We're building our own inspection rovers for plant rooms and switch rooms, and the arm needs a proper hand. The crews handle things made for people: knobs, sample bottles, connectors, small tools. So I want a human-size, five-fingered right hand. One fingertip has to feel how hard it presses, up to 15 N, and notice when something drags sideways. It has to be able to pinch a small part against another finger. The other tips should press with 12 N, and a wrapped grip should hold 2.5 kg. Open to fist in 1.5 s is quick enough. If the power goes or someone hits the stop, it must not drop what it's holding.

It bolts to the arm's ISO 9409-1-31.5-4-M5 flange. The arm gives it 12 V at 5 A at most, an RS-485 pair and a stop line, and that line must cut the motors whatever the software is doing. Keep it under 700 g, no more than 210 mm from flange face to fingertip when open, and no more than 90 mm across the palm without the thumb. The rooms are dry but dusty, and some parts have an oily film. Crews swap hands on site, so it has to come off the arm without being opened. Fingers will get knocked, and a knock should break something cheap, not a drive.

We need about 50 a year, and I'd like the parts to stay under €4,000 a hand. A small precision workshop will make them. There's no budget for production moulding tools, and one fitter puts each hand together with ordinary hand tools.

**Design reasoning**

**What the brief asks of the joints**

1. **Load cases.** A tip load acts 18 mm beyond the end joint. Four fingers at 12 N put 48 N on the wrist. The 2.5 kg grip is 25 N, about 5 N a digit, so pressing governs the strength. The sensing tip must take 15 N.

2. **The thumb does the feeling.** It opposes the other fingers, so one sensor serves most grips. A sensor in the index tip would miss any grip that uses the other fingers.

**Fifteen joints in 700 g**

3. **Six motors.** One drives each finger, and two drive the thumb (swing and knuckle). A motor in every joint would weigh 15 × 22 = 330 g, and a 32 mm gearmotor does not fit a 25.5 mm middle segment. Tendons need tensioners and usually a forearm, and the 210 mm limit leaves no room for one. Six gearmotors weigh 122 g and cost far less.

4. **Crossed links bend the outer joints.** A pair of 1 mm spring-steel links runs beside each knuckle's lug, inside the next segment's fork. The fingers curl in one fixed way and do not spread.

5. **Palm width sets the motor.** Fingers 17.4 mm wide stand at 18.5 mm pitch. A 15 mm motor leaves 3.5 mm between neighbours, enough for the 3 mm posts that carry board and cover.

**Holding without power**

6. **Worm drive.** Spur or bevel gears waste less torque, but each of the six axes would then need a brake. The worm has a lead angle of 4.9°. With its plain thrust collars it should lock down to a friction of about 0.05, and greased steel on bronze is taken as 0.1.

7. **Torque.**
   - Gain: 64 × 0.73 × 24 × 0.29 = 325. A finger motor's 4.3 mN m rated and 5.8 peak become 1.4 and 1.9 N m.
   - Middle finger, straight: the links turn the middle joint 1.17 times as fast as the base, so the lever is 90 + 1.17 × 48 = 146 mm, and the end joint adds 2 mm to make 148. It peaks at about 151 mm when slightly bent.
   - 12 N × 0.151 m = 1.8 N m, which is above the rating but below the peak. The motor presses briefly and the worm then holds.
   - Thumb knuckle: 15 N × 0.079 m = 1.2 N m, against 1.0 rated and 1.4 peak.
   - Thumb swing: with the thumb straight, the same load asks about 0.8 N m of 1.0 rated.

8. **Speed.** 90°/s is 15 rpm × 1536 = 23,000 rpm at the motor, which runs at 28,000 unloaded.

9. **Bearings.** The wheel pushes the worm with 1.9 N m / 7.2 mm = 260 N. A threaded bronze ring takes this at 27 MPa on the worm's collar. Plain bronze bushes carry the joints, as ball bearings would widen the knuckles.

10. **A cheap part breaks first.** The bronze wheel is free on its shaft and drives the hub through a 1.5 mm brass pin. The pin should shear at 3.4 N m, 1.8 times a finger's peak.

**Structure and wrist**

11. **One milled frame.** It is 7075 aluminium, 5.9 mm thick and 11.4 mm at the heel. Each finger drive slides into its own channel, so a finger is built on the bench, all but its motor.

12. **A blade at the wrist.** The flange's bolts would be hidden behind a closed hand. So a stainless plate is bolted to the arm first, and the hand slides over its 16 × 5.9 mm blade. Two M4 screws go in through wells in the back cover. At their holes the 48 N gives 6.9 N m, or 160 MPa, where soft 303 yields at about 190; fatigue at the holes' edges has to be worked out.

**The feeling tip**

13. **Three magnetic taxels.** Each is a 2 mm magnet in a soft silicone block, 3.4 mm high, over a three-axis Hall chip. Pressing and dragging move the magnet differently. A single load cell in the tip would give one total force and no contact position. A bonded silicone cover closes the module.

**Skin**

14. **Printed covers, cast pads.** Sixteen different nylon covers would need sixteen injection tools, so they are powder-printed. Pads of pressed NBR would need six press moulds, so they are cast in oil-resistant polyurethane. Printed moulds serve them and the two silicone pieces.

**Wiring**

15. **Stop and leads.** The stop line opens a transistor in the motor rail directly, while the logic and the tactile sensor stay alive. Drivers limit the supply current to 4 × 0.8 + 2 × 0.6 = 4.4 A. The thumb's leads have a slack loop at each joint they cross.

**How each family is made**

- Frame, thumb carrier, first-segment cores (7075), housings, middle cores, end knuckles and wrist plate (303): milled. Many inside corners have a 1.6 mm radius for the cutter.
- Worms (420): turned, hardened and ground on journals and collars. Shafts, pins, bushes and rings: turned.
- Wheels: phosphor bronze, hobbed, with teeth only where the worm runs.
- Links, guards and trim plates: laser-cut, then bent or rolled where needed.
- Covers: PA12, walls 0.9 to 1 mm on the fingers and 1.6 mm on the palm, painted.
- Pads: oil-resistant polyurethane, 1 to 1.2 mm thick, cast in printed moulds and glued. The two silicone pieces are cast in the same way.
- Bought: gearmotors, angle sensors, Hall chips, magnets, connectors, dowels and screws.

**Order of assembly**

1. Before delivery the workshop presses and reams the bushes, presses the trunnion into the frame, and fits worm and thrust ring. The fitter pins each wheel into its hub.
2. Hang the first links on their pins in the housing, then join hub and housing with the wheel shaft. Add angle sensor, guard, outer segments with their links, covers and pads.
3. Fit the swing drive and its motor to the frame, then thumb, thumb-base covers, band, palm cover and palm pads.
4. Slide the four finger drives in, then dowel and screw them from the back.
5. Screw in the posts, push the fingers' gearmotors home and lock each with a set screw.
6. Fit the board, plug in the leads and close the back cover.
7. Bolt the wrist plate to the arm, slide the hand on and drive two screws.

For service, the pads peel off the screws beneath them. To replace a shear pin, open the back, lift out the board, take out that finger's motor and drive, remove the front cover of its first segment, bend the joint to 35° and punch the pin through the housing's holes.

**Check against the brief**

- Length 210 mm: met, 184 mm.
- Palm 90 mm: met, 79.5 mm.
- Human-size right hand: met, as a man's is about 190 mm long and 85 mm wide.
- Mass 700 g: met by estimate, 600 g; to be weighed.
- 12 N at the fingertips: not shown. At peak torque the sum leaves about 4% in hand at the worst posture, without the links' friction. The supplier must confirm the gearmotors' torque, and a higher gear ratio must make up any shortfall.
- 15 N and sideways drag at the thumb: the drives suffice for the 15 N by calculation, the knuckle's at peak torque only; the sensor's range is to be tested.
- Pinch: to be tested. The thumb meets the side of the index tip, not its front, so the index pad wraps round the sides.
- 2.5 kg grip: to be tested, as it depends on friction.
- Fist in 1.5 s: not settled. 90° takes 1.0 s at full speed, which leaves 0.5 s for starting and stopping; the run-up must be calculated from the motors' inertia.
- No drop without power: to be tested with greased worms under vibration.
- Flange: met, four M5 bolts on a 31.5 mm circle, a 20 mm spigot and a 5 mm dowel hole. Supply: met, 4.4 A for the motors and about 0.1 A for logic, of 5 A; the five-pole inlet also takes the RS-485 pair and the stop line. Stop line: meant to act without software, but the board's circuit is not in the model yet; it has to be drawn, then tested.
- Off the arm unopened: met, two screws and the supply plug.
- Dust and oil: to be tested. Guards cover the knuckles' wheels, but the joint gaps are open. The silicone cover tolerates oil less well than the polyurethane pads. It needs an oil-resistant coat, and the gaps need sealing lips if dust reaches the worms.
- Knocks: missed in part. The pin is cheap, but it gives way only to knocks in the bending direction, and changing it is bench work. Before release each finger also needs a cheap part that yields to a sideways knock, wherever it lands, before the drive does; both have to be tested.
- No production moulding tools: met. The sixteen covers are printed, and printed moulds serve the six pads and two silicone pieces. The pads' grip on oily parts has to be tested.
- Ordinary hand tools: to be tested. The bushes need a press and reamers, the trunnion on which the thumb swings a press, and the thrust ring a pin wrench, so the workshop does this work before delivery. The wheel shafts and joint pins, press fits too, are left to the fitter. A shaft asks 400 N at most, and 2 N m on a clamp's M8 screw gives 2 / (0.2 × 0.008) = 1250 N; whether shafts and pins go in with a hand screw clamp has to be tried.
- €4,000: not costed; the parts have to be priced, and the workshop's capacity confirmed, for 50 hands a year. Six motors, one common worm drive and untooled covers serve it.

Three of the changes named above are not yet in the model: the board's circuit, the silicone cover's oil-resistant coat, and the part in each finger that yields to a sideways knock. That part's place and shape have to be worked out, and a breaking load above what a grip puts on the finger's side and below what harms the drive.

One more fault stays open: nothing preloads gears and links, so a straight fingertip may have about 4.5 mm of play at nominal clearances, and about 6 mm where tolerances give the worm 0.07 mm more end play; both are estimates to be measured. Before release each finger needs a spring to take up this play, which the model lacks too.

design.py (build123d, millimetres) builds the pieces and their assembly, and ends with product, the parts list, where each made piece names the folder of its shop programs. Its other words: bodies: what moves as one, the first standing still; joins: how the copies of a body hold; joints: a tree, each at 0 in the pose drawn; loops: pins that close a linkage; couples: gears, screws, belts and cables; cables: drawn only; order: each copy with the way it comes from, and how far; show: about six seconds of the product at work; stands: false if it is held, hung or bolted down; mounted: what a wall, door or bench holds; part_of: the larger machine; yearly: how many are made in a year; spec: the ratings, loads, sizes and flows of such a product; drives: what moves each axis; tools: tool points with their payload; tolerances: datums, sizes and fits that matter, by piece. Part 1 of 4:

FILE: design.py
"""Five-fingered robot hand with six worm drives and a magnetic tactile thumb tip.

x runs from the knuckles to the wrist, the palm faces -y, z runs from the little finger to the thumb.
Each segment is drawn about its own pivot: X toward the tip, Y toward the back of the hand, Z along the pivot.
"""

import functools
import math
from bisect import bisect
from collections import defaultdict
from types import SimpleNamespace

from build123d import *


# ---------------------------------------------------------------- axes
FINGER_PITCH, LITTLE_Z = 18.5, 11
FIRST = {"short": 35, "long": 42}  # base pivot to middle pivot
MIDDLE = {"short": 25.5, "medium": 28.5, "long": 30}  # middle pivot to end pivot
# Finger: x of its base pivot, first segment, middle segment, bend at the base as it stands
FINGERS = {"little": (-1, "short", "short", 81), "ring": (-5, "short", "medium", 81), "middle": (-5, "long", "long", 80), "index": (-2, "short", "short", 66)}
FINGER_RANGE = 90  # a full fist, in which the tips press on the palm; the links give the middle joints about 100 and the end joints about 77
TIP_LOAD, TIP_FORCE, SENSOR_FORCE = 0.5, 12, 15  # kg at a tip, of 2.5 in the whole grip; N to which the controller limits a tip; N that the module measures
SWING_X, SWING_Z = 69, 55  # the thumb swings about a line along x at y = 0
SWING_POSE, SWING_RANGE = 44, (4, 74)  # from the plane of the palm
THUMB_ROOT = (45.5, -24, 80)
THUMB_LEAN, THUMB_TWIST, THUMB_TILT = 17, 55, 37.5  # turns about x, about the leaning upright and about the thumb's pivot
THUMB, THUMB_RANGE = 36, 60  # the link bends the end joint about as far
THUMB_DRIVE_TILT = 35  # the knuckle's drive lies this far back from the thumb

# ---------------------------------------------------------------- knuckles: a lug, a link each side of it, a fork outside
LUG, LINK_Z, LINK_T, FORK, CHEEK = 2.8, 2.95, 1, 4.1, 6.1
PIVOT_D, BUSH_D, PIN_D, PIN_RUN, PRESS, PLAY = 3, 4, 2, 2.05, 0.03, 0.03
PIN_OVER = 0.02  # pins and shafts are this much over the reamed holes that hold them
BUSH_BORE = 3.05  # the reamer goes through again when a bush has been pressed in
HEAD_D, HEAD_H, HEAD_SEAT, HEAD_SINK = 3.8, 1.2, 4.2, 0.8  # low-head socket screw M2
SUNK_M2, SUNK_M16 = 4.5, 3  # countersunk heads
M2, M2_CLEAR, M16, M16_CLEAR, M25, M25_CLEAR, M4, M4_CLEAR, INSERT_D = 2, 2.2, 1.6, 1.8, 2.5, 2.7, 4, 4.3, 3
LINK_EYE, LINK_W, LINK_KNEE = 1.8, 2.3, (4.5, 0.7)
# Link pins as radius and angle about their pivot
HOUSING_PIN, MIDDLE_PIN, FIRST_PIN, END_PIN = (5, 40), (4.6, -55), (4.1, -3), (4.4, -70)
PIN_ROOM, EDGE_R, MILL_R = 1.3, 1, 1.6
# The cores inside the shells, of which only knuckles, cheeks and tongues stand out
HUB_R, DOME_R, DOME_EDGE, FIRST_BAR = 5.2, 6, 1.5, (-3.5, 4.5)
CHEEK_R, BRIDGE, BRIDGE_Y, MIDDLE_BAR, TONGUE_R = 4, (6.5, 11), (-4, -2.4), (-3, 4.2), 5.2
TONGUE_OVAL = (4.4, 3.2, 0.3)
WEB_X, WEB_Y, STEM_END, STEM_Y, STEM_SCREW, END_CHEEK_R = (5.5, 7.2), (-0.8, 3), 14, (0, 3), 11, 3.3
CHEEK_GROOVE = (4.6, 0.4, 0.2)  # start, width and depth of the groove that sets off a rib on each cheek of an end knuckle
PLATE_SCREWS, FRONT_SCREW, MIDDLE_SCREW = (13.5, 8.5), 15.5, 15  # the plate's from the middle pivot, the others from the segment's own
THUMB_BAR, THUMB_LUG_R, THUMB_LAND, THUMB_SCREWS, TONGUE_SCREW = (-3.5, 3.5), 4, (8.4, 13, -8.4), (18, 25), 10.7
THUMB_GUSSET, GUARD_WAY = (4.5, 10.5, 15, 6.8), -1.2  # the gusset as from and to of its top, its end, and its height
NOTCH_SCREW = 29.4
TONGUE_START = 6.8
TONGUE_RIM, ENGRAVED = 0.55, (0.15, 0.3)  # a line runs so far inside its edge; width and depth

# ---------------------------------------------------------------- worm drive, the same at all six axes
MODULE, TEETH, PRESSURE_ANGLE, WORM_LEAD, WORM_Y, WHEEL_W, WHEEL_SLOT, BACKLASH = 0.6, 24, 25, 1.89, 10.7, 3.9, 4, 0.06
SECTOR, SECTOR_END, WHEEL_CLOCK = (15, 150), 7, 45  # degrees: first and last tooth, the rim beyond them, and the wheel's turn against its hub
WHEEL_BOSS, WHEEL_LOBE, WRAP = 5, 1.8, 0.11  # radii of the toothless side, and the hollow of a flank
WORM_D, WORM_ROOT, WORM_TIP, WORM_HALF, WORM_BEVEL, WORM_REAR = 8.1, 5.4, 0.22, 3.6, 0.7, -8.1
HELIX = 4.9  # lead angle: with its plain thrust collars the worm locks itself down to a friction of 0.045
COLLAR_X, COLLAR_D, END_PLAY, NOSE_JOURNAL, REAR_JOURNAL = 3.9, 5.3, 0.06, 3, 4
FLANGE_BAND, SHOULDER_BAND, COLLAR_BAND = 0.03, 0.015, 0.01  # plus or minus, on the lengths that set the worm's end play
DRIVE_HEX, RELEASE_SLOT = (2, 2.9), (1, 0.6)  # width and depth, in the worm's rear end and in its nose
SHEAR_PIN_D, SHEAR_PIN_RIDGES, SHEAR_PIN_L, SHEAR_PIN_R = 1.5, 1.58, 6, 4.1  # the grooved pin between wheel and hub, and the radius on which it lies
PUNCH_D, PUNCH_BEND, PUNCH_LOBE = 1.7, 35, 1.7  # at this bend the pin is driven out through a hole in the housing's cheeks
STUB_L, WHEEL_ROOM, GUARDED_ROOM = 3.5, 7, 9.4  # the last two: how far a hub is forked, for the wheel alone and for a finger's guard too
SEAT_D, FLANGE_T, SHAFT_FLANGE, THRUST_D = 5, 0.5, 5.6, 6  # of the bronze bushes
PILOT_D, PILOT_PLAY, RING_SHOULDER = 10, 0.02, -7.5  # one bored seat centres thrust ring and gearmotor
RING_REAR, RING_THREAD, RING_X, RING_RELIEF, RING_KEYS = -8.3, 9, (-6.7, -5), 8.3, (1.2, 3.1, 1.2)  # the holes for its pin wrench as diameter, radius and depth
HOUSING_HALF, HOUSING_HUB, NOSE_X, NOSE_R, NOSE_EDGE, STEP_X, FOOT_Y = 6.5, 4.6, 6.4, 5.5, 2.2, -6, -0.5
CHAMBER_D, CHAMBER_END, THREAD_END = 8.5, COLLAR_X + FLANGE_T, -4.2
# Rear wall, roof and half width: the wheel's tips pass every edge with 0.25 or more, and the last meets the ring's thread with blunt edges
WHEEL_POCKETS = [(-8.2, 4.9, FORK), (-4, 7.1, FORK), (-6.8, 7.1, 2.6)]
SENSOR_AT, SENSOR_T = (-6.2, 3), 2
MOTOR_FACE, MOTOR_NOSE, MOTOR_SHAFT = -10.6, 2.1, 3
MOTOR, THUMB_MOTOR, MOTOR_CAP = (15, 30), (13, 28), (3, 2.5)  # diameter, and length behind the pilot; the rear cap's length, and the height of its flat over the axis
SET_SCREW_X, SET_SCREW_L, SET_SCREW_POINT = -9.3, 2, 0.4  # its point sits so deep in a dimple of the gearmotor's pilot
FOOT, MOUNT_X, MOUNT_Z, MOUNT_SEAT = (-23.4, 3), (-13.2, -20.8), 3.8, 2  # the foot as end and top; its screws go in from above
MOUNT_DOWELS, DOWEL_L = [(sum(MOUNT_X) / 2, side * MOUNT_Z) for side in (-1, 1)], 6
THUMB_FOOT, FOOT_CORNER, THUMB_MOUNT_X = (-20.4, 4), 2.5, (-12.2, -18.2)  # at the thumb's knuckle the screws come from below
SHAFT_HALF, SHAFT_NOSE, MAGNET, SHAFT_THREAD = HOUSING_HALF + FLANGE_T + 0.05, 2.99, (2, 1), 3.7
GUARD_R, GUARD_T, GUARD_HALF, GUARD_END, GUARD_BEND, GUARD_BEND_R = 6.9, 1, 6, 260, 66, 1
GUARD_GROOVES, GUARD_GROOVE, GUARD_GROOVE_END, GUARD_BOW = (-4.9, -3.5, 3.5, 4.9), (0.6, 0.3), 218, 1.4  # places; width and depth; angle; sag of the bow that joins the inner two
# A finger's guard: a bar across the housing's nose, an ear on each cheek, and a tongue round the wheel. Nose and bar stand out behind the knuckle
FINGER_GUARD_T, FINGER_GUARD_BAR, FINGER_GUARD_SCREW, FINGER_GUARD_EAR = 0.8, (5.9, 8.8), (2.2, 6), 2.1
FINGER_GUARD_R, FINGER_GUARD_HALF, FINGER_GUARD_ARC = 8.15, 1.8, (30, -42)
FINGER_GUARD_SINK = 2.2  # the cheeks are countersunk too, so that each screw's cone bears on its ear alone

# ---------------------------------------------------------------- frame, wrist and thumb carrier
FRAME_FRONT, FRAME_BACK, HEEL_FRONT, HEEL_X, HEEL_Z, FRAME_END = -3, 2.9, -8.5, 46, 37.5, 75.6
FRAME_GAP, CHANNEL_PLAY = 9, 0.2  # from a wheel's axis to the frame's edge; each side of a drive's foot
# The tool's half of ISO 9409-1-31.5-4-M5, for low-head screws DIN 7984 M5 x 8; its centre as y, z
WRIST_AT, WRIST_PCD, WRIST_BOLT, WRIST_HEAD, WRIST_SPIGOT, WRIST_DOWEL = (4, 29), 31.5, 5.5, (9.4, 3.5), (20, 2), 5
WRIST_T, WRIST_EDGE, WRIST_CHAMFER = 5.8, 4.6, 0.4
BLADE_END, BLADE_Y, BLADE_Z, BLADE_NOSE = 48.5, (-2, 3.9), (14.6, 30.6), 1.5  # the wrist plate's blade, which slides into the frame
WRIST_SCREWS, WELL_D, WELL_WALL, WELL_GAP = [(57.4, z) for z in (18.4, 26.8)], 7.5, 0.9, 0.5  # each screw lies in a well of the back cover, which ends this far over the blade
# LEMO 0B socket in the back cover: thread, pitch and flats; diameter and thickness of flange and nut; diameter of the body and length in all
INLET_THREAD, INLET_FLANGE, INLET_NUT, INLET_BODY = (9, 0.6, 8.2), (12, 1.4), (12.5, 2.5), (7, 20.7)
INLET_AT, INLET_PANEL = (45, 23.5), (23.4, 25.8)  # as x, z; from and to in y
PLATE_THREAD, NOTCH_THREAD, BAR_THREAD = 4, 4.6, 4.8  # tapped depths
PITCH = {M16: 0.35, M2: 0.4, M25: 0.45, M4: 0.7, RING_THREAD: 0.5}
TRUNNION_BLOCK, TRUNNION_D, TRUNNION_HOLE, TRUNNION_X, LEG_T = (27, 34, 3.6), 4, 8, 45.5, 3
TRUNNION_PLAY = 0.1  # takes up what the swing drive stands out of line on its dowels
CARRIER_BRIDGE, CARRIER_PAD, CARRIER_PAD_EDGE, CARRIER_SCREWS = (9, 15.5, 1.4, 4.6), (23.8, 2.5), -1.9, (54, 60)
POST_H, POST_D, POST_THREAD = 16, 3, (3, 6)  # round, so that they leave 0.25 to each gearmotor however they stop
RIBS_Z = [LITTLE_Z + FINGER_PITCH * k for k in (0.5, 2.5)]  # the outer two ribs between the drives
BOARD_POSTS, SHARED_POSTS, COVER_POSTS = [(22.5, z) for z in RIBS_Z], [(12, z) for z in RIBS_Z], [(54, 11.9), (53.5, 32.9)]  # as x, z
PALM_BOARD, BOARD_TAB, BOARD_T = (8, 32, 11.6, 68.4), (45, 8.3), 1  # x0, x1, z0, z1; end and half width of the tab on which the supply's socket lies
SOCKET_X, SOCKET_PITCH, SOCKET_SPREAD, SOCKETS = 31.3, 8, 0.4, ["little", "ring", "swing", "tactile", "thumb", "middle", "index"]
LEAD_SOCKET, TACTILE_SOCKET, TIP_SOCKET, SENSOR_SOCKET, SUPPLY_SOCKET = (6, 4.3, 2.9), (7, 4.3, 2.9), (5.4, 5, 2.4), (4.6, 3, 1.8), (14.2, 6, 2)  # width, depth, height
SUPPLY_AT, PLUG_GRIP = (44.3, 37.2), 2
MOTOR_LEAD_Y, CAP_BEND = WORM_Y + 1.5, 2.8  # where a gearmotor's lead leaves its end; the radius on which a sensor's lead enters its plug
PLUG_TIGHT = 0.02
FLAT_LEAD, FLEX_LEAD, SUPPLY_LEAD = 0.7, 0.4, 1.1  # thickness
TIE_Y, TIE_W, TIE_T, TIE_EYE = 13, 1.8, 0.5, 2.8  # the tie that holds the thumb's leads to a post: height, band, and how far from the post they lie
SHELL_SCREWS, SHELL_SEAT, SHELL_BED, SHELL_PILOT = [(26, 19), (17.2, RIBS_Z[1])], -4.4, (2, 20.8, 0, 80), (5, 0.8)
SHELL_RELIEF = (2.6, 0.3)  # width and depth of the grooves under the tips of the drives' screws and dowels

# ---------------------------------------------------------------- tactile module
SENSOR_BOARD_Y, SENSOR_BOARD_T, SENSOR_BOARD_X, SENSOR_BOARD_HALF = -2, 0.8, (8.6, 28), 6.8
TAXELS, FLEX_PADS = [(14, -3.2), (14, 3.2), (22.6, 0)], (11.2, 3.6)  # as X, Z
CHIP, TAXEL = (5, 0.9), (4.6, 1.7, 4, 3.4)  # chip: side, height; block: side and height of its foot, diameter and height in all
COVER_X, COVER_Y, COVER_WALL = (5.6, 31.4), -1, 0.8
LEAD_WAY = (9.8, 12.6, LUG - 0.2, 4.3)  # from and to along X and along Z
TIP_PLUG_AT = (16, 0, 4.3)  # where the module is unplugged, beside the thumb's core

# ---------------------------------------------------------------- skin
# Rows: place along the limb, from and to across, from and to in height, fullness (top, bottom), height of the widest line
FINGER_WALL, PALM_WALL, BASE_WALL, SEAM, PAD_T, PAD_PROUD, GLUE = 0.9, 1.6, 1.2, 0.2, 1, 0.4, 0.08
SEAM_GROOVE, BAND_GROOVE = (0.3, 0.15), (0.5, 0.3)  # width and depth of a seam in one piece, and of the band's deep one
BAND_SEAMS = [(BAND_GROOVE, ((40.8, 49), (39.2, 40))), (SEAM_GROOVE, ((22, 75.5), (36, 71.4)))]  # from and to as x, z
BASE_CREASE, WRIST_ROUND = ((9, 38.6), (30, 39.4)), 2  # from and to as height on the base and x; the palm's edge at the wrist
FLARE_Y, FLARE = 6.25, 2  # where the blend round a middle shell's notch begins; how much a blend widens for each mm that it rises
# The rubber pads wrap the sides; their edges as X, Y, the first pad's far end counted from the middle pivot
TIP_PAD, TIP_PAD_PROUD, TIP_PAD_T = [(6.4, -9), (6.4, -1.6, 1.5), (16, -1.6, 12), (22.6, -3.6, 1), (22.6, -9)], 0.2, 1.2
FIRST_PAD_NEAR, FIRST_PAD_FAR, FIRST_PAD_EDGE, FIRST_PAD_PROUD = 11, (10, 14), (-4.6, 2.5), 0.3
MIDDLE_HALF = {"short": (8.2, 7.5, 7.3), "medium": (8.4, 7.8, 7.6), "long": (8.7, 8.3, 8.1)}  # at its root, waist and end
MIDDLE_PLATES, MIDDLE_PLATE_W = {"short": 8.2, "long": 9.8}, 6.4
MIDDLE_PLATE_Y, FIRST_PLATE, FIRST_PLATE_Y, PLATE_CROWN, PLATE_T, PLATE_SET_BACK = 7.1, (15.6, 4.4, 5.6), 7.3, 14, 1, 0.4
TIP_ROWS, TIP_EDGE = [(2.4, -8.2, 8.2, -6.7, 6.7, 2.6, -0.8), (25.7, -8.2, 8.2, -6.7, 6.6, 2.4, -0.8)], 0.6
THUMB_ROWS = [(-1, -10.3, 10.3, -10.4, 12, 2.9, 0), (8, -10.2, 10.2, -10.2, 11.4, 2.7, 0), (17, -8.9, 8.9, -8.8, 9.6, 2.5, 0), (26, -8, 8, -7.6, 7.8, 2.6, 0), (38, -8.3, 8.3, -7.6, 7.4, 2.7, 0)]
THUMB_NOTCHES = [([(0, 0, 3.7), (TONGUE_SCREW + 0.6, 0, 3.5)], -8.8), ([(THUMB - 5.2, 0, 2.9), (THUMB, 0, 4.2)], -7)]  # in the front: their circles, and where their blends begin
THUMB_TIP_ROWS = [(2.4, -8.9, 8.9, -8.7, 6.2, (2.5, 2.7), -1.6), (COVER_X[1], -9, 9, -9.8, 5.3, (2.1, 2.9), -1.6)]
RIM_Y = 5
PALM_ROWS = [(-2, 1.5, 77.5, -4.6, 19, (3, 8), RIM_Y), (3, 1, 78.5, -5, 23, (3, 9), RIM_Y), (12, 0.8, 79.3, -5, 26.4, (3, 9), RIM_Y), (23, 0.8, 79.5, -5.3, 28, (3, 9), RIM_Y),
             (32, 1, 79.5, -7.8, 28.2, (3, 8), RIM_Y), (40, 1.4, 78.5, -12, 27.9, (3, 6), RIM_Y), (48, 2, 76, -15.2, 27.4, (3, 5), RIM_Y), (58, 3.4, 72, -16.4, 26.6, (3, 5), RIM_Y),
             (68, 6.6, 67, -16.4, 25.8, (3.2, 5), RIM_Y), (77, 11.2, 62, -15.6, 25, (3.6, 6), RIM_Y)]
# The thumb base is also skewed and leans: its rows end in these two
BASE_R = 17.7
BASE_ROWS = [(-BASE_R, 43.4, 79, -BASE_R, BASE_R, (3, 3.4), 0, 0, 0), (7, 39.8, 79, -16.5, 16.5, (2.8, 3), 0, 0.02, 2), (13.5, 35.8, 77.5, -15.1, 14.6, (2.6, 3.1), 0, 0.05, 7),
             (24, 33.8, 69.5, -14.7, 13.8, (2.7, 2.6), 0, 0.12, 16), (36, 36, 58.5, -12.4, 13.2, (2.7, 2.4), 0, 0.2, 30)]
BASE_SEAM, BASE_SCREW = ((39, -5.5), (79, 7.5)), (22, 65)  # the seam as x and depth; the screw as height and x
BASE_OPEN = (-203, -35)  # degrees about the swing axis, between which the base is open for the swing drive
BASE_SCREW_JOINT, BASE_SCREW_SEAT, CARRIER_SCREW_SEAT, THUMB_SCREW_SEAT = -2, 3, 3, 5.9
# Outlines: corners with their radii
ARCH = [(-1.6, 45.8), (5, 44.4, 12), (22.8, 45.2, 8), (20, 65, 10), (1.8, 65)]
ARCH_SCREWS, ARCH_PROUD = [(7.5, 47.8, -15), (7.5, 60.5, -15.6)], 0.5  # height on the base, x, and depth of the seat
ARCH_LINE, ARCH_DISH = 3.2, 5.6  # the height of the line along its foot; the diameter of the dish round a screw
# The swell round the arched pad: the stations of its crest as height on the base, x, and how far it stands out; its half width
SWELL, SWELL_HALF = [(8, 42.6, -0.1), (15, 41.8, 0.25), (22, 43.4, 0.45), (25.6, 50, 0.5), (25.4, 57.6, 0.5), (22.4, 64.4, 0.45), (15.6, 68.6, 0.3), (7, 69.2, -0.1)], 3.4
PAD_TILT = 25
HEEL_PAD = [(30.5, 39, 3), (34, 27, 20), (46.5, 6, 7), (62, 8.7, 30), (73, 13.3, 5), (73.6, 31.8, 5), (52, 35.7, 40)]
HEEL_SCREWS = [(39.5, 30.2, -11), (67.4, 12.9, -14.2)]  # x, z and the y of the seat
FINGER_PAD = [(1.5, -1, 1.4), (39, -1, 2), (37, 9, 10), (28.5, 29, 20), (25, 47, 10), (21, 53.5, 5), (17.6, 69.8, 2), (8.3, 69.8, 1), (8.3, 59, 2), (5.3, 55, 2), (5.3, 25, 2), (9.3, 21, 2), (9.3, 2.2, 2), (1.5, 2, 1.4)]
BAND = [(21, 57, 3), (29.5, 51, 15), (36, 42, 12), (50, 36.8, 30), (76, 36.6, 3), (78.5, 43), (78.5, 90), (27, 90), (23.5, 72, 20)]
BAND_FLANGE, COVER_EDGE = (37, 72.5, 2.4), 57  # the flange as from, to and width
# The band stands off the thumb base as far as that swings
# The thumb's socket: y, height of its floor, then x at the floor and at the heights 49, 57, 68 and 90
SOCKET_WALL = [(-18, 43.8, 45, 36.6, 34.4, 33.8, 33.9), (-13, 41, 45.2, 36.5, 34.7, 33.9, 34), (-9, 38.8, 44.6, 39, 36.2, 34, 34.1), (4.5, 36.6, 43, 42.7, 41, 34.8, 33.8),
               (10, 39, 43, 42.8, 42.2, 40, 41), (18.5, 44, 42.8, 43, 44, 47, 50), (32, 44, 42.8, 43, 44, 47, 50)]
COVER_LIP = [(52, 3.4), (62, 3.9, 40), (72, 7.7, 30), (81.2, 12.2, 1.2), (80.6, 14.8, 1.2), (76, 13.2), (70, 9), (61, 5.2)]
KNUCKLE_BLOCK = (2.4, 9.8, -7.2, 8.6, 2)  # from and to along the palm, front, half width, edge radius


# ================================================================ helpers

def polar(r, angle):
    return r * math.cos(math.radians(angle)), r * math.sin(math.radians(angle))


def section(x, y0, y1, z0, z1, n_top, n_bottom, mid, skew, lean):
    """A closed outline across X at x. n: 2 is an ellipse, 3 full, 8 nearly square."""
    y, edges = (y0 + y1) / 2, []
    for side, high, n, back in ((y1, z1, n_top, 0), (y0, z1, n_top, 1), (y0, z0, n_bottom, 0), (y1, z0, n_bottom, 1)):
        full = 2 ** (-1 / n)
        k, more = min((full - 0.5) / 0.375, 1), max(full - 0.875, 0) / 0.078
        half = [(1, 0), (1, 0.6 * k + 0.3 * more), (0.7 + 0.3 * k, 0.3 + 0.6 * k + 0.1 * more)]
        poles = [((side - y) * u, mid + (high - mid) * v) for u, v in half + [p[::-1] for p in half[::-1]]]
        points = [(x + polar(a, lean)[1], y + polar(a, lean)[0], z + skew * a) for a, z in poles]
        edges.append(Edge.make_bezier(*(points[::-1] if back else points)))
    return Wire(edges)


def rounded(row, depth, how):
    """Rows that close an end over depth: a "dome", a "barrel", or "flat" with an edge of that radius."""
    x, y0, y1, z0, z1, _, _, mid, _, _ = row
    y, out = (y0 + y1) / 2, []
    for f in (0.1, 0.2, 0.3, 0.4, 0.5, 0.6, 0.7, 0.8, 0.87, 0.93, 0.97, 0.99, 0.998, 1):
        fy, fz = {"dome": (f, f), "barrel": (1, f), "flat": (1, 1)}[how]
        edge = abs(depth) * (1 - f) * (how == "flat")
        out.append((x + depth * (1 - (1 - f * f) ** (0.38 if how == "dome" else 0.5)), y + (y0 - y) * fy + edge, y + (y1 - y) * fy - edge, mid + (z0 - mid) * fz + edge, mid + (z1 - mid) * fz - edge, *row[5:]))
    return out


def even(rows, count):
    """Rows at even steps, on curves that pass through the given ones without overshooting."""
    steps = [math.hypot(b[0] - a[0], max(abs(v - u) for u, v in zip(a[1:5], b[1:5]))) for a, b in zip(rows, rows[1:])]
    rates = [[(v - u) / h for u, v in zip(a, b)] for a, b, h in zip(rows, rows[1:], steps)]
    slopes = [rates[0], *([2 * p * q / (p + q) if p * q > 0 else 0 for p, q in zip(a, b)] for a, b in zip(rates, rates[1:])), rates[-1]]
    starts, out = [sum(steps[:k]) for k in range(len(steps))], []
    for i in range(count):
        s = i * sum(steps) / (count - 1)
        k = bisect(starts, s) - 1
        t, h = (s - starts[k]) / steps[k], steps[k]
        out.append([(1 + 2 * t) * (1 - t) ** 2 * a + t * (1 - t) ** 2 * h * p + t * t * (3 - 2 * t) * b + t * t * (t - 1) * h * q
                    for a, b, p, q in zip(rows[k], rows[k + 1], slopes[k], slopes[k + 1])])
    return out


SEGMENT = Plane((0, 0, 0), x_dir=(1, 0, 0), z_dir=(0, 1, 0))  # rows stand high along +Y


def body(rows, wall=0.0, start=None, end=None, at=SEGMENT, count=16):
    """A smooth solid along X through rows, drawn in by wall. start, end: (depth, how) closes that end; an open end of a room runs past the body's."""
    rows = [(*r[:5], *(r[5] if isinstance(r[5], tuple) else (r[5], r[5])), r[6], *(r[7:] or (0, 0))) for r in rows]
    near = [(rows[max(k - 1, 0)], rows[min(k + 1, len(rows) - 1)]) for k in range(len(rows))]
    rows = [(r[0], *(r[i] + wall * math.hypot(1, (b[i] - a[i]) / (b[0] - a[0])) * (1 if i % 2 else -1) for i in range(1, 5)), *r[5:]) for r, (a, b) in zip(rows, near)]
    for way, how in ((1, start), (-1, end)):
        first, rest = (rows[0], rows[1:]) if way > 0 else (rows[-1], rows[-2::-1])
        first = (first[0] + way * (wall if how else -0.2 * (wall > 0)), *first[1:])
        rows = ((rounded(first, way * max(how[0] - wall, 1), how[1]) if how else [first]) + rest)[::way]
    return Solid.make_loft([at * section(*r) for r in even(rows, count)])


def outline(*corners):
    """A face from corners (x, y) or (x, y, radius)."""
    with BuildSketch(mode=Mode.PRIVATE) as sketch:
        points = [c[:2] for c in corners]
        clockwise = sum((b[0] - a[0]) * (b[1] + a[1]) for a, b in zip(points, points[1:] + points[:1])) > 0
        Polygon(*(points[::-1] if clockwise else points), align=None)
        for x, y, *radius in corners:
            if radius:
                fillet(sketch.vertices().sort_by_distance((x, y, 0))[0], radius[0])
    return sketch.sketch_local


def grown(corners, by):
    face = outline(*corners).faces()[0]
    return Face(face.outer_wire().offset_2d(by)) if by else face


def belt(*circles):
    """The face inside a belt round circles (x, y, radius), listed anticlockwise."""
    runs = []
    for (ax, ay, ar), (bx, by, br) in zip(circles, circles[1:] + circles[:1]):
        out = math.degrees(math.atan2(by - ay, bx - ax) - math.acos((ar - br) / math.hypot(bx - ax, by - ay)))
        runs.append((out, Vector(ax, ay) + Vector(polar(ar, out)), Vector(bx, by) + Vector(polar(br, out))))
    edges = []
    for (out, a, b), (next_out, c, _), (x, y, r) in zip(runs, runs[1:] + runs[:1], circles[1:] + circles[:1]):
        edges.append(Edge.make_line(a, b))
        if r:
            edges.append(Edge.make_three_point_arc(b, Vector(x, y) + Vector(polar(r, out + (next_out - out) % 360 / 2)), c))
    return Face(Wire(edges))


# Planes for outlines that are drawn out along an axis: along Y they hold (x, z), along X (y, z)
ALONG = {"X": (Plane.YZ, 1), "Y": (Plane.XZ, -1), "Z": (Plane.XY, 1)}


def prism(face, axis, a, b, edge=0):
    """The face drawn out along an axis from a to b; edge rounds both its ends."""
    plane, way = ALONG[axis]
    solid = Solid.extrude(plane.offset(way * a) * face.faces()[0], plane.z_dir * way * (b - a))
    return solid.fillet(edge, [e for f in solid.faces().filter_by(plane) for e in f.edges()]) if edge else solid


def rod(d, axis, at, a, b):
    """A round bar or hole along an axis from a to b."""
    return prism(Face(Wire.make_circle(d / 2, Plane((*at, 0)))), axis, a, b)


def block(x0, x1, y0, y1, z0, z1):
    return Solid.make_box(x1 - x0, y1 - y0, z1 - z0, Plane((x0, y0, z0)))


def turned(*profile):
    """A solid of revolution about Z through points (diameter, z)."""
    return Solid.revolve(Plane.XZ * outline(*((d / 2, z) for d, z in profile)).faces()[0], 360, Axis.Z)


def both_ends(*profile):
    return [*profile, *((d, -z) for d, z in profile[::-1])]


def cut(*shapes):
    for shape in shapes:
        add(shape, mode=Mode.SUBTRACT)


def keep(shape):
    add(shape, mode=Mode.INTERSECT)


def bore(d, at, z0, z1, lead=0.2):
    """A reamed hole along Z with a lead-in at each end."""
    return Pos(*at) * turned((0, z0 - 1), (d + 2 * lead, z0 - 1), (d + 2 * lead, z0), (d, z0 + lead), (d, z1 - lead), (d + 2 * lead, z1), (d + 2 * lead, z1 + 1), (0, z1 + 1))


def dimple(head):
    """A pad's shallow dish about Z, open for the collar on which the screw's head lies."""
    return turned((0, -9), (head + 0.4, -9), (head + 0.4, 0), (head + 4.6, 2.2), (head + 4.6, 5), (0, 5))


def dimple_boss(head, grow=0):
    """What the pad has under that dish."""
    return turned((0, -PAD_T), (head + 1.6 + 2 * grow, -PAD_T), (head + 6.4 + 2 * grow, 1.4), (head + 6.4 + 2 * grow, 5), (0, 5))


def flare(circles, y0, y1):
    """The blend round a notch along Y, which widens from y0 to y1; circles as for a belt, in X and Z."""
    ends = [(y0, 0), (y1, FLARE * abs(y1 - y0))]
    return Solid.make_loft([Plane.XZ.offset(-y) * belt(*[(x, z, r + grow) for x, z, r in circles]).outer_wire() for y, grow in ends], ruled=True)


def facing(at, way):
    """The place of a screw, pin or magnet whose +Z points that way."""
    return Location(Plane(at, z_dir=way))


def tapped(d, mouth, way, depth):
    """A tapped blind hole: the thread at its major diameter, and the core drilled on beyond it."""
    pitch = PITCH[d]
    core = d - pitch
    return facing(mouth, way) * turned((0, -0.01), (d, -0.01), (d, depth), (core, depth), (core, depth + 2 * pitch), (0, depth + 2 * pitch + 0.18 * core))


def sunk(head, hole, mouth, way, depth):
    """A countersunk hole of 90 degrees, open outward."""
    return facing(mouth, way) * turned((0, -2), (head, -2), (head, 0), (hole, (head - hole) / 2), (hole, depth), (0, depth))


def link_length(span, near, far, offset=0):
    """Between a pin near one pivot and a pin near the next, with the limb straight."""
    return math.dist(polar(near[0], near[1] + offset), (span + polar(*far)[0], polar(*far)[1]))


def follow(span, near, far, bend, offset=0):
    """The bend that a crossed link gives the next joint."""
    x, y = polar(near[0], near[1] + offset + bend)
    reach = math.hypot(span - x, y)
    inner = math.acos((reach**2 + far[0] ** 2 - link_length(span, near, far, offset) ** 2) / (2 * reach * far[0]))
    return far[1] + 180 + math.degrees(math.atan2(y, span - x) - inner)


LINKS = {**{f"First link {k}": link_length(v, HOUSING_PIN, MIDDLE_PIN) for k, v in FIRST.items()},
         **{f"Middle link {k}": link_length(v, FIRST_PIN, END_PIN) for k, v in MIDDLE.items()},
         "Thumb link": link_length(THUMB, HOUSING_PIN, END_PIN, THUMB_DRIVE_TILT)}

# The thumb's own frames
SWING = Location(Plane((SWING_X, 0, SWING_Z), x_dir=(0, 0, 1), z_dir=(-1, 0, 0)))
THUMB_AT = Pos(THUMB_ROOT) * Rot(THUMB_LEAN, 0, 0) * Rot(0, 0, -THUMB_TWIST) * Location(Plane((0, 0, 0), x_dir=(0, 0, 1), z_dir=(-1, 0, 0))) * Rot(0, 0, -THUMB_TILT)
THUMB_DRIVE = THUMB_AT * Rot(0, 0, THUMB_DRIVE_TILT)
BASE_PLANE = Plane((0, 0, SWING_Z), x_dir=(0, *polar(1, 90 + SWING_POSE)), z_dir=(0, *polar(1, SWING_POSE)))  # X up the base, Y along x, Z to its back
PAD_PLANE = Plane((0, 0, 0), x_dir=(1, 0, 0), z_dir=(0, *polar(-1, PAD_TILT)))
CARRIER_LEAN = math.degrees(math.atan2(Plane(THUMB_DRIVE).y_dir.Z, Plane(THUMB_DRIVE).y_dir.Y))  # so that the carrier's pad stands upright
CARRIER_AT = Pos(0, 0, SWING_Z) * Rot(CARRIER_LEAN, 0, 0)
WRIST_PLACE = Location(Plane((FRAME_END, *WRIST_AT), x_dir=(0, 1, 0), z_dir=(1, 0, 0)))


def spot(place, *point):
    return tuple((place * Pos(*point)).position)


def way_of(place, *way):
    return tuple(Vector(spot(place, *way)) - place.position)


# ================================================================ worm drive

def housing_section():
    """Across the motor: square below, round about the worm above."""
    return belt((-HOUSING_HUB - 1, HOUSING_HALF, 0), (-HOUSING_HUB - 1, -HOUSING_HALF, 0), (WORM_Y, 0, HOUSING_HALF))


def nose_section():
    return belt((-6, 12.7, 0), (-6, -12.7, 0), (WORM_Y, 0, NOSE_R))


def wheel_room(start, half):
    return outline((start, -half, MILL_R), (NOSE_X + 3, -half), (NOSE_X + 3, half), (start, half, MILL_R))


PUNCH_AT = polar(SHEAR_PIN_R, -PUNCH_BEND)


def housing_side(end):
    with BuildSketch(mode=Mode.PRIVATE) as side:
        add(belt((0, 0, HOUSING_HUB), (*PUNCH_AT, PUNCH_LOBE), (NOSE_X - 3, 2, 3), (NOSE_X - 3, 17, 3), (-1, 17, 3)))
        add(outline((end, FOOT_Y), (0, FOOT_Y), (0, 18), (end, 18)))
        fillet(side.vertices().sort_by_distance((-HOUSING_HUB, FOOT_Y, 0))[0], MILL_R)
    return side.sketch_local


def housing(end, top):
    """end, top: of the foot, over which the gearmotor lies."""
    with BuildPart() as part:
        nose = prism(nose_section(), "X", STEP_X, NOSE_X)
        add(nose.chamfer(NOSE_EDGE, None, [e for e in nose.faces().sort_by(Axis.X)[-1].edges() if e.center().Y > -5]))
        keep(block(STEP_X, NOSE_X, -6, 18, -HOUSING_HALF, HOUSING_HALF))
        add(prism(housing_section(), "X", end, STEP_X))
        keep(prism(housing_side(end), "Z", -8, 8))
        cut(block(end, MOTOR_FACE, top, 18, -7, 7))
        # In one line: the seat of gearmotor and thrust ring with its shoulder, the ring's thread, the worm's chamber, and the seat of the nose bush
        cut(facing((0, WORM_Y, 0), (1, 0, 0)) * turned((0, MOTOR_FACE), (PILOT_D + 0.4, MOTOR_FACE), (PILOT_D, MOTOR_FACE + 0.2), (PILOT_D, RING_SHOULDER), (RING_THREAD, RING_SHOULDER), (RING_THREAD, THREAD_END),
                                                      (CHAMBER_D, THREAD_END), (CHAMBER_D, CHAMBER_END), (SEAT_D, CHAMBER_END), (SEAT_D, NOSE_X), (0, NOSE_X)))
        cut(rod(M16, "Y", (SET_SCREW_X, 0), WORM_Y, 18))
        # Room for the wheel, the lug and the links
        cut(*[prism(wheel_room(start, half), "Y", -6, roof) for start, roof, half in WHEEL_POCKETS])
        # Seats of the wheel shaft's bushes, the links' pins and the angle sensor's screw, and the way of the shear pin's punch
        cut(bore(SEAT_D, (0, 0), -HOUSING_HALF, HOUSING_HALF, 0.1), bore(PIN_D, polar(*HOUSING_PIN), -HOUSING_HALF, HOUSING_HALF), rod(M2, "Z", SENSOR_AT, -7, 7))
        cut(rod(PUNCH_D, "Z", PUNCH_AT, -7, 7))
    return part.part


@functools.cache
def make_worm_housing():
    with BuildPart() as part:
        add(housing(*FOOT))
        for at in [(x, side * MOUNT_Z) for x in MOUNT_X for side in (-1, 1)]:
            cut(rod(M2_CLEAR, "Y", at, -1, FOOT[1]), rod(HEAD_SEAT, "Y", at, MOUNT_SEAT, FOOT[1]))
        cut(*[rod(PIN_D, "Y", at, -1, FOOT[1]) for at in MOUNT_DOWELS])
        cut(*[sunk(FINGER_GUARD_SINK, M16, (*FINGER_GUARD_SCREW, side * HOUSING_HALF), (0, 0, -side), 3) for side in (-1, 1)])
    return part.part


def foot_corner():
    """As X, Z: the corner of the thumb drive's foot that would touch the base's shell."""
    end = THUMB_FOOT[0]
    return outline((end - 1, FOOT_CORNER + 1 - HOUSING_HALF), (end - 1, -HOUSING_HALF - 1), (end + FOOT_CORNER + 1, -HOUSING_HALF - 1))


@functools.cache
def make_thumb_housing():
    with BuildPart() as part:
        add(housing(*THUMB_FOOT))
        cut(prism(foot_corner(), "Y", -2, THUMB_FOOT[1]))
        for x in THUMB_MOUNT_X:
            cut(rod(M2, "Y", (x, MOUNT_Z), -1, THUMB_FOOT[1]), rod(PIN_D, "Y", (x, 0), -1, THUMB_FOOT[1]))
    return part.part


# From the rear: journal, thrust collar, thread, thrust collar, journal
WORM_PROFILE = [(0, WORM_REAR), (REAR_JOURNAL - 0.5, WORM_REAR), (REAR_JOURNAL - PLAY, WORM_REAR + 0.25), (REAR_JOURNAL - PLAY, -COLLAR_X),
                *both_ends((COLLAR_D, -COLLAR_X), (COLLAR_D, -WORM_HALF), (WORM_D, WORM_BEVEL - WORM_HALF)),
                (NOSE_JOURNAL, COLLAR_X), (NOSE_JOURNAL, NOSE_X - 0.25), (NOSE_JOURNAL - 0.5, NOSE_X), (0, NOSE_X)]


@functools.cache
def make_worm():
    """Single start, right hand, about Z. At z = 0 a groove looks along +X."""
    flank = lambda r: WORM_TIP / 2 + (r - WORM_ROOT / 2) * math.tan(math.radians(PRESSURE_ANGLE))
    inner, outer = WORM_ROOT / 2, WORM_D / 2 + 0.2
    groove = Plane.XZ * outline((inner, -flank(inner)), (outer, -flank(outer)), (outer, flank(outer)), (inner, flank(inner))).faces()[0]
    turn = Solid.sweep(groove, Wire([Edge.make_helix(WORM_LEAD, WORM_LEAD, inner)]), is_frenet=True)
    with BuildPart() as part:
        add(Rot(0, 0, 45) * turned(*WORM_PROFILE))
        for k in range(-3, 3):
            cut(Pos(0, 0, k * WORM_LEAD) * turn)
        # A hexagon socket takes the gearmotor's shaft
        cut(rod(DRIVE_HEX[0], "Z", (0, 0), WORM_REAR, WORM_REAR + DRIVE_HEX[1] + 0.6))
        with BuildSketch(Plane.XY.offset(WORM_REAR)):
            RegularPolygon(DRIVE_HEX[0] / 2, 6, major_radius=False)
        extrude(amount=DRIVE_HEX[1], mode=Mode.SUBTRACT)
        cut(block(-2, 2, -RELEASE_SLOT[0] / 2, RELEASE_SLOT[0] / 2, NOSE_X - RELEASE_SLOT[1], NOSE_X))  # a screwdriver opens the finger here when the power is off
    return part.part


RING_FACE = -COLLAR_X - END_PLAY
# From the rear: pilot, shoulder, relief, thread, thrust face
RING_PROFILE = [(REAR_JOURNAL, RING_REAR), (PILOT_D - PILOT_PLAY, RING_REAR), (PILOT_D - PILOT_PLAY, RING_SHOULDER - 0.15), (PILOT_D - 0.3, RING_SHOULDER), (RING_RELIEF, RING_SHOULDER), (RING_RELIEF, RING_X[0]),
                (RING_THREAD, RING_X[0]), (RING_THREAD, RING_X[1] - 0.3), (RING_THREAD - 0.6, RING_X[1]), (THRUST_D, RING_X[1]), (THRUST_D, RING_FACE), (REAR_JOURNAL, RING_FACE)]


@functools.cache
def make_thrust_ring():
    """The worm's rear bearing, which takes the thrust of a grip: 260 N at peak, 27 MPa on the collar. Its pilot centres it within 0.02, and it is drawn tight on its shoulder."""
    d, radius, depth = RING_KEYS
    with BuildPart() as part:
        add(turned(*RING_PROFILE))
        cut(*[Pos(side * radius, 0, RING_REAR) * turned((0, 0), (d, 0), (d, depth), (0, depth + 0.3 * d)) for side in (-1, 1)])
    return part.part


NOSE_BUSH_L = NOSE_X - CHAMBER_END
NOSE_BUSH_PROFILE = [(BUSH_BORE, -FLANGE_T), (THRUST_D, -FLANGE_T), (THRUST_D, 0), (SEAT_D + PRESS, 0), (SEAT_D + PRESS, NOSE_BUSH_L - 0.3), (SEAT_D - 0.3, NOSE_BUSH_L), (BUSH_BORE, NOSE_BUSH_L)]


@functools.cache
def make_nose_bush():
    """For the worm's nose, whose thrust its flange takes, and for the trunnion. Like the other bushes it is reamed again once it is pressed in."""
    with BuildPart() as part:
        add(turned(*NOSE_BUSH_PROFILE))
    return part.part


SHAFT_BUSH_L, SHAFT_BUSH_SEAT = HOUSING_HALF - LUG - 0.05, HOUSING_HALF - FORK
SHAFT_BUSH_PROFILE = [(BUSH_BORE, -FLANGE_T), (SHAFT_FLANGE, -FLANGE_T), (SHAFT_FLANGE, 0), (SEAT_D + PRESS, 0), (SEAT_D + PRESS, SHAFT_BUSH_SEAT - 0.3), (SEAT_D - 0.3, SHAFT_BUSH_SEAT),
                      (BUSH_D, SHAFT_BUSH_SEAT), (BUSH_D, SHAFT_BUSH_L), (BUSH_BORE, SHAFT_BUSH_L)]


@functools.cache
def make_shaft_bush():
    """Pressed in up to its flange, which centres the angle sensor. Its nose reaches past the link and centres the hub."""
    with BuildPart() as part:
        add(turned(*SHAFT_BUSH_PROFILE))
    return part.part


WHEEL_R = MODULE * TEETH / 2 / math.cos(math.radians(HELIX))
WHEEL_PIN = polar(SHEAR_PIN_R, -WHEEL_CLOCK)


def wheel_teeth(thicker):
    pressure = math.atan(math.tan(math.radians(PRESSURE_ANGLE)) / math.cos(math.radians(HELIX)))
    base, root, tip = WHEEL_R * math.cos(pressure), WHEEL_R - 1.25 * MODULE, WHEEL_R + MODULE
    involute = lambda a: math.tan(a) - a
    half = lambda r: math.degrees(math.pi / 2 / TEETH + (thicker - BACKLASH / 2) / WHEEL_R + involute(pressure) - involute(math.acos(min(base / r, 1))))
    radii, edges = [root, base + 0.04, WHEEL_R - 0.1, WHEEL_R + 0.25, tip], []
    for k in range(TEETH):
        a, pitch = k * 360 / TEETH, 360 / TEETH
        edges += [Edge.make_spline([polar(r, a - half(r)) for r in radii]), Edge.make_three_point_arc(polar(tip, a - half(tip)), polar(tip, a), polar(tip, a + half(tip))),
                  Edge.make_spline([polar(r, a + half(r)) for r in radii[::-1]]), Edge.make_three_point_arc(polar(root, a + half(root)), polar(root, a + pitch / 2), polar(root, a + pitch - half(root)))]
    return Wire(edges)


def wheel_blank():
    """Teeth stand only where the worm runs, so the side toward the palm is smooth."""
    ends = SECTOR[0] - SECTOR_END, SECTOR[1] + SECTOR_END
    with BuildSketch(mode=Mode.PRIVATE) as side:
        add(belt((0, 0, WHEEL_BOSS), (*WHEEL_PIN, WHEEL_LOBE)))
        add(outline((0, 0), *[polar(10, ends[0] + (ends[1] - ends[0]) * k / 4) for k in range(5)]))
        fillet([side.vertices().sort_by_distance((*polar(WHEEL_BOSS, a), 0))[0] for a in ends], 1.1)
    return side.sketch_local


@functools.cache
def make_worm_wheel():
    """Hard-drawn bronze under the hardened worm. It is free on the shaft, and turns the hub only through the shear pin."""
    # At the peak the mesh takes 260 N: 280 MPa at the root if one tooth bore it all, and 600 MPa on the two flanks that do.
    # The pin shears at 3.4 N m, 1.8 times the peak, when the two roots have 330 MPa of the 450 at which they yield
    # A hob of the worm's size is fed in radially, so the flanks wrap the worm and touch it along a line; the throat in the root is left out
    twist = math.degrees(WHEEL_W / 2 * math.tan(math.radians(HELIX)) / WHEEL_R)
    with BuildPart() as part:
        add(Solid.make_loft([Pos(0, 0, side * WHEEL_W / 2) * Rot(0, 0, side * twist) * wheel_teeth(WRAP * side**2) for side in (-1, 0, 1)]))
        keep(prism(wheel_blank(), "Z", -WHEEL_W, WHEEL_W))
        cut(bore(BUSH_BORE, (0, 0), -WHEEL_W / 2, WHEEL_W / 2, 0.1), rod(SHEAR_PIN_D, "Z", WHEEL_PIN, -WHEEL_W, WHEEL_W))
    return part.part


# From the screw's end: journal and press seat, then the step down to the journal that leads the way in
SHAFT_PROFILE = [(0, -SHAFT_HALF), (PIVOT_D - 0.2, -SHAFT_HALF), (PIVOT_D + PIN_OVER, -SHAFT_HALF + 0.3), (PIVOT_D + PIN_OVER, LUG - 0.2), (SHAFT_NOSE, LUG), (SHAFT_NOSE, SHAFT_HALF - 0.3),
                 (PIVOT_D - 0.2, SHAFT_HALF), (0, SHAFT_HALF)]


@functools.cache
def make_wheel_shaft():
    """Its +Z end, with the angle sensor's magnet, slides through hub and wheel; only the seat is tight, in the hub's two cheeks, and neither journal passes a press fit."""
    # The ram bears on the screw's end with 400 N at most, 130 MPa, while the far bush backs the hub
    with BuildPart() as part:
        add(turned(*SHAFT_PROFILE))
        cut(tapped(M2, (0, 0, -SHAFT_HALF), (0, 0, 1), SHAFT_THREAD), rod(MAGNET[0] + 0.05, "Z", (0, 0), SHAFT_HALF - MAGNET[1], SHAFT_HALF))
    return part.part


# ================================================================ segments

def pin_way(pin, bend):
    """The room that a link pin sweeps through a lug as its joint bends."""
    radius, first = pin
    last = first - bend
    wall = lambda angle, side, r: tuple(Vector(polar(r, angle)) + Vector(polar(PIN_ROOM, angle + 90 * side)))[:2]
    lean = tuple(Vector(polar(radius, last)) + Vector(polar(PIN_ROOM, -210)))[:2]
    with BuildSketch(mode=Mode.PRIVATE) as way:
        add(outline(polar(radius, first), wall(first, 1, radius), wall(first, 1, 14), (0, -14), tuple(Vector(lean) + Vector(polar(10, -120)))[:2], lean, polar(radius, last), (0, 0)))
        Circle(radius - PIN_ROOM, mode=Mode.SUBTRACT)
        with Locations(polar(radius, first), polar(radius, last)):
            Circle(PIN_ROOM)
    return way.sketch_local


def core_side(length, bar, lug):
    """A first segment from the side: the hub round the wheel, a bar, and the lug of the next joint."""
    with BuildSketch(mode=Mode.PRIVATE) as side:
        add(outline((0, bar[0]), (length, bar[0]), (length, bar[1]), (0, bar[1])))
        Circle(HUB_R)
        with Locations((length, 0)):
            Circle(lug)
        fillet([v for v in side.vertices() if 1 < v.X < length - 0.5 and min(abs(v.Y - y) for y in bar) < 0.01], MILL_R)
    return side.sketch_local


def dome_outline(length, radius):
    return belt((-8, 0, radius), (length, 0, radius))

def wheel_fork(floor=WHEEL_ROOM):
    """What a hub gives up to the wheel, its shaft and its shear pin."""
    return [block(-8, floor, -9, 9, -WHEEL_SLOT / 2, WHEEL_SLOT / 2), bore(PIVOT_D, (0, 0), -LUG, LUG), rod(SHEAR_PIN_D, "Z", (SHEAR_PIN_R, 0), -4, 4)]


def first_core(size):
    length = FIRST[size]
    with BuildPart() as part:
        with BuildSketch():
            add(core_side(length, FIRST_BAR, DOME_R))
            with Locations((length, 0)):
                add(pin_way(MIDDLE_PIN, 101), mode=Mode.SUBTRACT)
        extrude(amount=LUG, both=True)
        keep(prism(dome_outline(length, DOME_R + 0.01), "Z", -LUG, LUG, DOME_EDGE))
        cut(*wheel_fork(GUARDED_ROOM), bore(BUSH_D, (length, 0), -LUG, LUG), Pos(length, 0) * rod(PIN_D, "Z", polar(*FIRST_PIN), -4, 4))
        cut(*[tapped(M16, (length - x, FIRST_BAR[1], 0), (0, -1, 0), PLATE_THREAD) for x in PLATE_SCREWS], tapped(M2, (FRONT_SCREW, FIRST_BAR[0], 0), (0, 1, 0), BAR_THREAD))
    return part.part


def middle_cheek():
    return belt((0, 0.3, CHEEK_R), (*polar(*MIDDLE_PIN), 1.9), (BRIDGE[1] - 1.2, BRIDGE_Y[0] + 1.2, 1.2), (BRIDGE[1] - 1.2, 1, 1.2))


def pivot_seats(at=(0, 0)):
    """The pivot pin's hole through a fork, with a recess for the screw at each end."""
    return [bore(PIVOT_D, at, HEAD_SINK - CHEEK, CHEEK - HEAD_SINK, 0.1), rod(HEAD_SEAT, "Z", at, CHEEK - HEAD_SINK, 7), rod(HEAD_SEAT, "Z", at, -7, HEAD_SINK - CHEEK)]


def middle_core(size):
    length = MIDDLE[size]
    tongue = length - TONGUE_R + LUG
    with BuildPart() as part:
        with BuildSketch():
            add(outline((BRIDGE[0], MIDDLE_BAR[0]), (length, MIDDLE_BAR[0]), (length, TONGUE_R), (BRIDGE[0], TONGUE_R)))
            with Locations((length, 0)):
                Circle(TONGUE_R)
                add(pin_way(END_PIN, 80), mode=Mode.SUBTRACT)
        extrude(amount=LUG, both=True)
        keep(prism(dome_outline(length, TONGUE_R + 0.01), "Z", -LUG, LUG, EDGE_R))
        cut(block(0, length + 6, -6, MIDDLE_BAR[0], -4, 4))
        # The tongue that shows in the shell's notch, with its raised oval
        cut(block(0, tongue, MIDDLE_BAR[1], 7, -4, 4) - rod(2 * LUG + 0.02, "Y", (tongue, 0), 0, 8))
        add(prism(belt((length - TONGUE_OVAL[0] + TONGUE_OVAL[1] / 2, 0, TONGUE_OVAL[1] / 2), (length - 1.2, 0, 1.2)), "Y", MIDDLE_BAR[1], TONGUE_R + TONGUE_OVAL[2]))
        # The fork, joined to the bar by a bridge under the links
        add(prism(middle_cheek(), "Z", -CHEEK, CHEEK, EDGE_R))
        cut(block(-6, BRIDGE[0], -7, 7, -FORK, FORK), block(0, BRIDGE[1] + 1, BRIDGE_Y[1], 7, LUG, FORK), block(0, BRIDGE[1] + 1, BRIDGE_Y[1], 7, -FORK, -LUG))
        cut(*pivot_seats(), rod(PIN_D, "Z", polar(*MIDDLE_PIN), -7, 7), bore(BUSH_D, (length, 0), -LUG, LUG), tapped(M2, (MIDDLE_SCREW, MIDDLE_BAR[0], 0), (0, 1, 0), BAR_THREAD))
    return part.part


def end_cheek(grow=0):
    return belt((0, 0, END_CHEEK_R + grow), (*polar(*END_PIN), 1.9 + grow), (WEB_X[1] - 1.2, WEB_Y[0] + 1.2, 1.2 + grow), (WEB_X[1] - 1.2, WEB_Y[1] - 1.2, 1.2 + grow))


@functools.cache
def make_end_knuckle():
    start, width, depth = CHEEK_GROOVE
    with BuildPart() as part:
        add(prism(end_cheek(), "Z", -CHEEK, CHEEK, EDGE_R))
        cut(*[prism(end_cheek(1) - end_cheek(-depth), "Z", z, z + width) for z in (start, -start - width)])
        cut(block(-6, WEB_X[0], -7, 7, -FORK, FORK))
        add(prism(outline((WEB_X[0] + 0.5, STEM_Y[0]), (STEM_END, STEM_Y[0], 0.8), (STEM_END, STEM_Y[1], 0.8), (WEB_X[0] + 0.5, STEM_Y[1])), "Z", -LUG, LUG))
        cut(*pivot_seats(), rod(PIN_D, "Z", polar(*END_PIN), -7, 7), rod(M2, "Y", (STEM_SCREW, 0), -1, 4))
    return part.part


@functools.cache
def make_thumb_core():
    near, far, end, top = THUMB_GUSSET
    with BuildPart() as part:
        with BuildSketch() as side:
            add(core_side(THUMB, THUMB_BAR, THUMB_LUG_R))
            add(outline((THUMB_LAND[0], 0), (THUMB_LAND[0], THUMB_LAND[2]), (THUMB_LAND[1], THUMB_LAND[2]), (THUMB_LAND[1], 0)))
            fillet(side.vertices().sort_by_distance((THUMB_LAND[1], THUMB_BAR[0], 0))[0], MILL_R)
            add(belt((THUMB_LAND[0] - MILL_R, GUARD_WAY, MILL_R), (THUMB_LAND[0] - MILL_R, -9, MILL_R)), mode=Mode.SUBTRACT)  # the guard runs in here
            add(belt((0, 0, HUB_R), (near, top - HUB_R + 1.2, HUB_R - 1.2)) & outline((-6, THUMB_BAR[1]), (near, THUMB_BAR[1]), (near, top + 1), (-6, top + 1)))  # and a gusset bridges that notch
            add(outline((near, THUMB_BAR[1]), (end, THUMB_BAR[1]), (far, top, 4), (near, top)))
            with Locations((THUMB, 0)):
                add(pin_way(END_PIN, 65), mode=Mode.SUBTRACT)
        extrude(amount=LUG, both=True)
        cut(*wheel_fork(), bore(BUSH_D, (THUMB, 0), -LUG, LUG), tapped(M16, (TONGUE_SCREW, THUMB_LAND[2], 0), (0, 1, 0), PLATE_THREAD))
        cut(*[rod(M2_CLEAR, "Y", (x, 0), -5, 5) for x in THUMB_SCREWS])
        cut(tapped(M16, (NOTCH_SCREW, THUMB_BAR[0], 0), (0, 1, 0), NOTCH_THREAD), sunk(SUNK_M16, M16, (NOTCH_SCREW, THUMB_BAR[0], 0), (0, 1, 0), 1))
    return part.part


def link(name):
    """A strip with a knee near each eye, which takes it past the bushes."""
    length, (along, aside) = LINKS[name], LINK_KNEE
    with BuildPart() as part:
        with BuildSketch() as side:
            line = [(0, 0), (along, aside), (length - along, -aside), (length, 0)]
            add(outline(*[(x, y - LINK_W / 2, *([6] if 0 < x < length else [])) for x, y in line], *[(x, y + LINK_W / 2, *([6] if 0 < x < length else [])) for x, y in line[::-1]]))
            with Locations((0, 0), (length, 0)):
                Circle(LINK_EYE)
            fillet([v for v in side.vertices() if 0.5 < min(v.X, length - v.X) < 1.75 and abs(v.Y) > 0.5], 1)
        extrude(amount=LINK_T)
        with Locations((0, 0), (length, 0)):
            Hole(PIN_RUN / 2)
    return part.part


BUSH_HALF, PIVOT_HALF = FORK - 0.05, CHEEK - HEAD_SINK
BUSH_PROFILE = both_ends((BUSH_BORE, -BUSH_HALF), (BUSH_D - 0.2, -BUSH_HALF), (BUSH_D + PRESS, -BUSH_HALF + 0.4))
PIVOT_PROFILE = both_ends((M2, -PIVOT_HALF), (PIVOT_D - 0.2, -PIVOT_HALF), (PIVOT_D + PIN_OVER, -PIVOT_HALF + 0.2))  # tight in both cheeks, so that it turns in the bush only


@functools.cache
def make_pivot_bush():
    with BuildPart() as part:
        add(turned(*BUSH_PROFILE))
    return part.part


@functools.cache
def make_pivot_pin():
    with BuildPart() as part:
        add(turned(*PIVOT_PROFILE))
    return part.part


def crowned(plan):
    """A plate rolled about X, with the middle of one end of its underside at the origin."""
    with BuildPart() as part:
        add(rod(2 * (PLATE_CROWN + PLATE_T), "X", (0, -PLATE_CROWN), -1, 20))
        cut(rod(2 * PLATE_CROWN, "X", (0, -PLATE_CROWN), -1, 20))
        keep(prism(plan, "Z", -2, 2))
    return part.part


def plate_size(size):
    return "short" if size == "short" else "long"


def middle_plate_plan(size, grow=0):
    length, half = MIDDLE_PLATES[plate_size(size)], MIDDLE_PLATE_W / 2
    return belt((0.5, half - 0.5, 0.5 + grow), (0.5, 0.5 - half, 0.5 + grow), (length - half + 0.2, 0, half - 0.2 + grow))


def first_plate_plan(grow=0):
    length, near, far = FIRST_PLATE
    return belt((0.5, far / 2 - 0.5, 0.5 + grow), (0.5, 0.5 - far / 2, 0.5 + grow), (length - near / 2, 0, near / 2 + grow))


def make_middle_plate_short():
    return crowned(middle_plate_plan("short"))


def make_middle_plate_long():
    return crowned(middle_plate_plan("long"))


@functools.cache
def make_first_plate():
    """X runs back from the middle pivot."""
    with BuildPart() as part:
        add(crowned(first_plate_plan()))
        cut(*[sunk(SUNK_M16, M16_CLEAR, (x - PLATE_SET_BACK, 0, PLATE_T), (0, 0, -1), 2) for x in PLATE_SCREWS])
    return part.part


def tongue_plan(grow=0):
    return belt((TONGUE_START, LUG - 0.8, 0.8 + grow), (TONGUE_START, 0.8 - LUG, 0.8 + grow), (TONGUE_SCREW, 0, 2.6 + grow))


@functools.cache
def make_thumb_tongue():
    width, depth = ENGRAVED
    with BuildPart() as part:
        with BuildSketch():
            add(tongue_plan())
        extrude(amount=PLATE_T)
        cut(prism(tongue_plan(width / 2 - TONGUE_RIM) - tongue_plan(-width / 2 - TONGUE_RIM), "Z", PLATE_T - depth, PLATE_T))
        cut(sunk(SUNK_M16, M16_CLEAR, (TONGUE_SCREW, 0, PLATE_T), (0, 0, -1), 2))
    return part.part


GUARD_START = 270 - GUARD_BEND  # where the barrel begins
GUARD_FLAT = (FOOT_Y - GUARD_T - GUARD_BEND_R - polar(GUARD_R + GUARD_T + GUARD_BEND_R, GUARD_START)[1]) / math.sin(math.radians(GUARD_BEND))
GUARD_KNEE = (polar(GUARD_R + GUARD_T + GUARD_BEND_R, GUARD_START)[0] - polar(GUARD_FLAT, GUARD_BEND)[0], FOOT_Y - GUARD_T - GUARD_BEND_R)
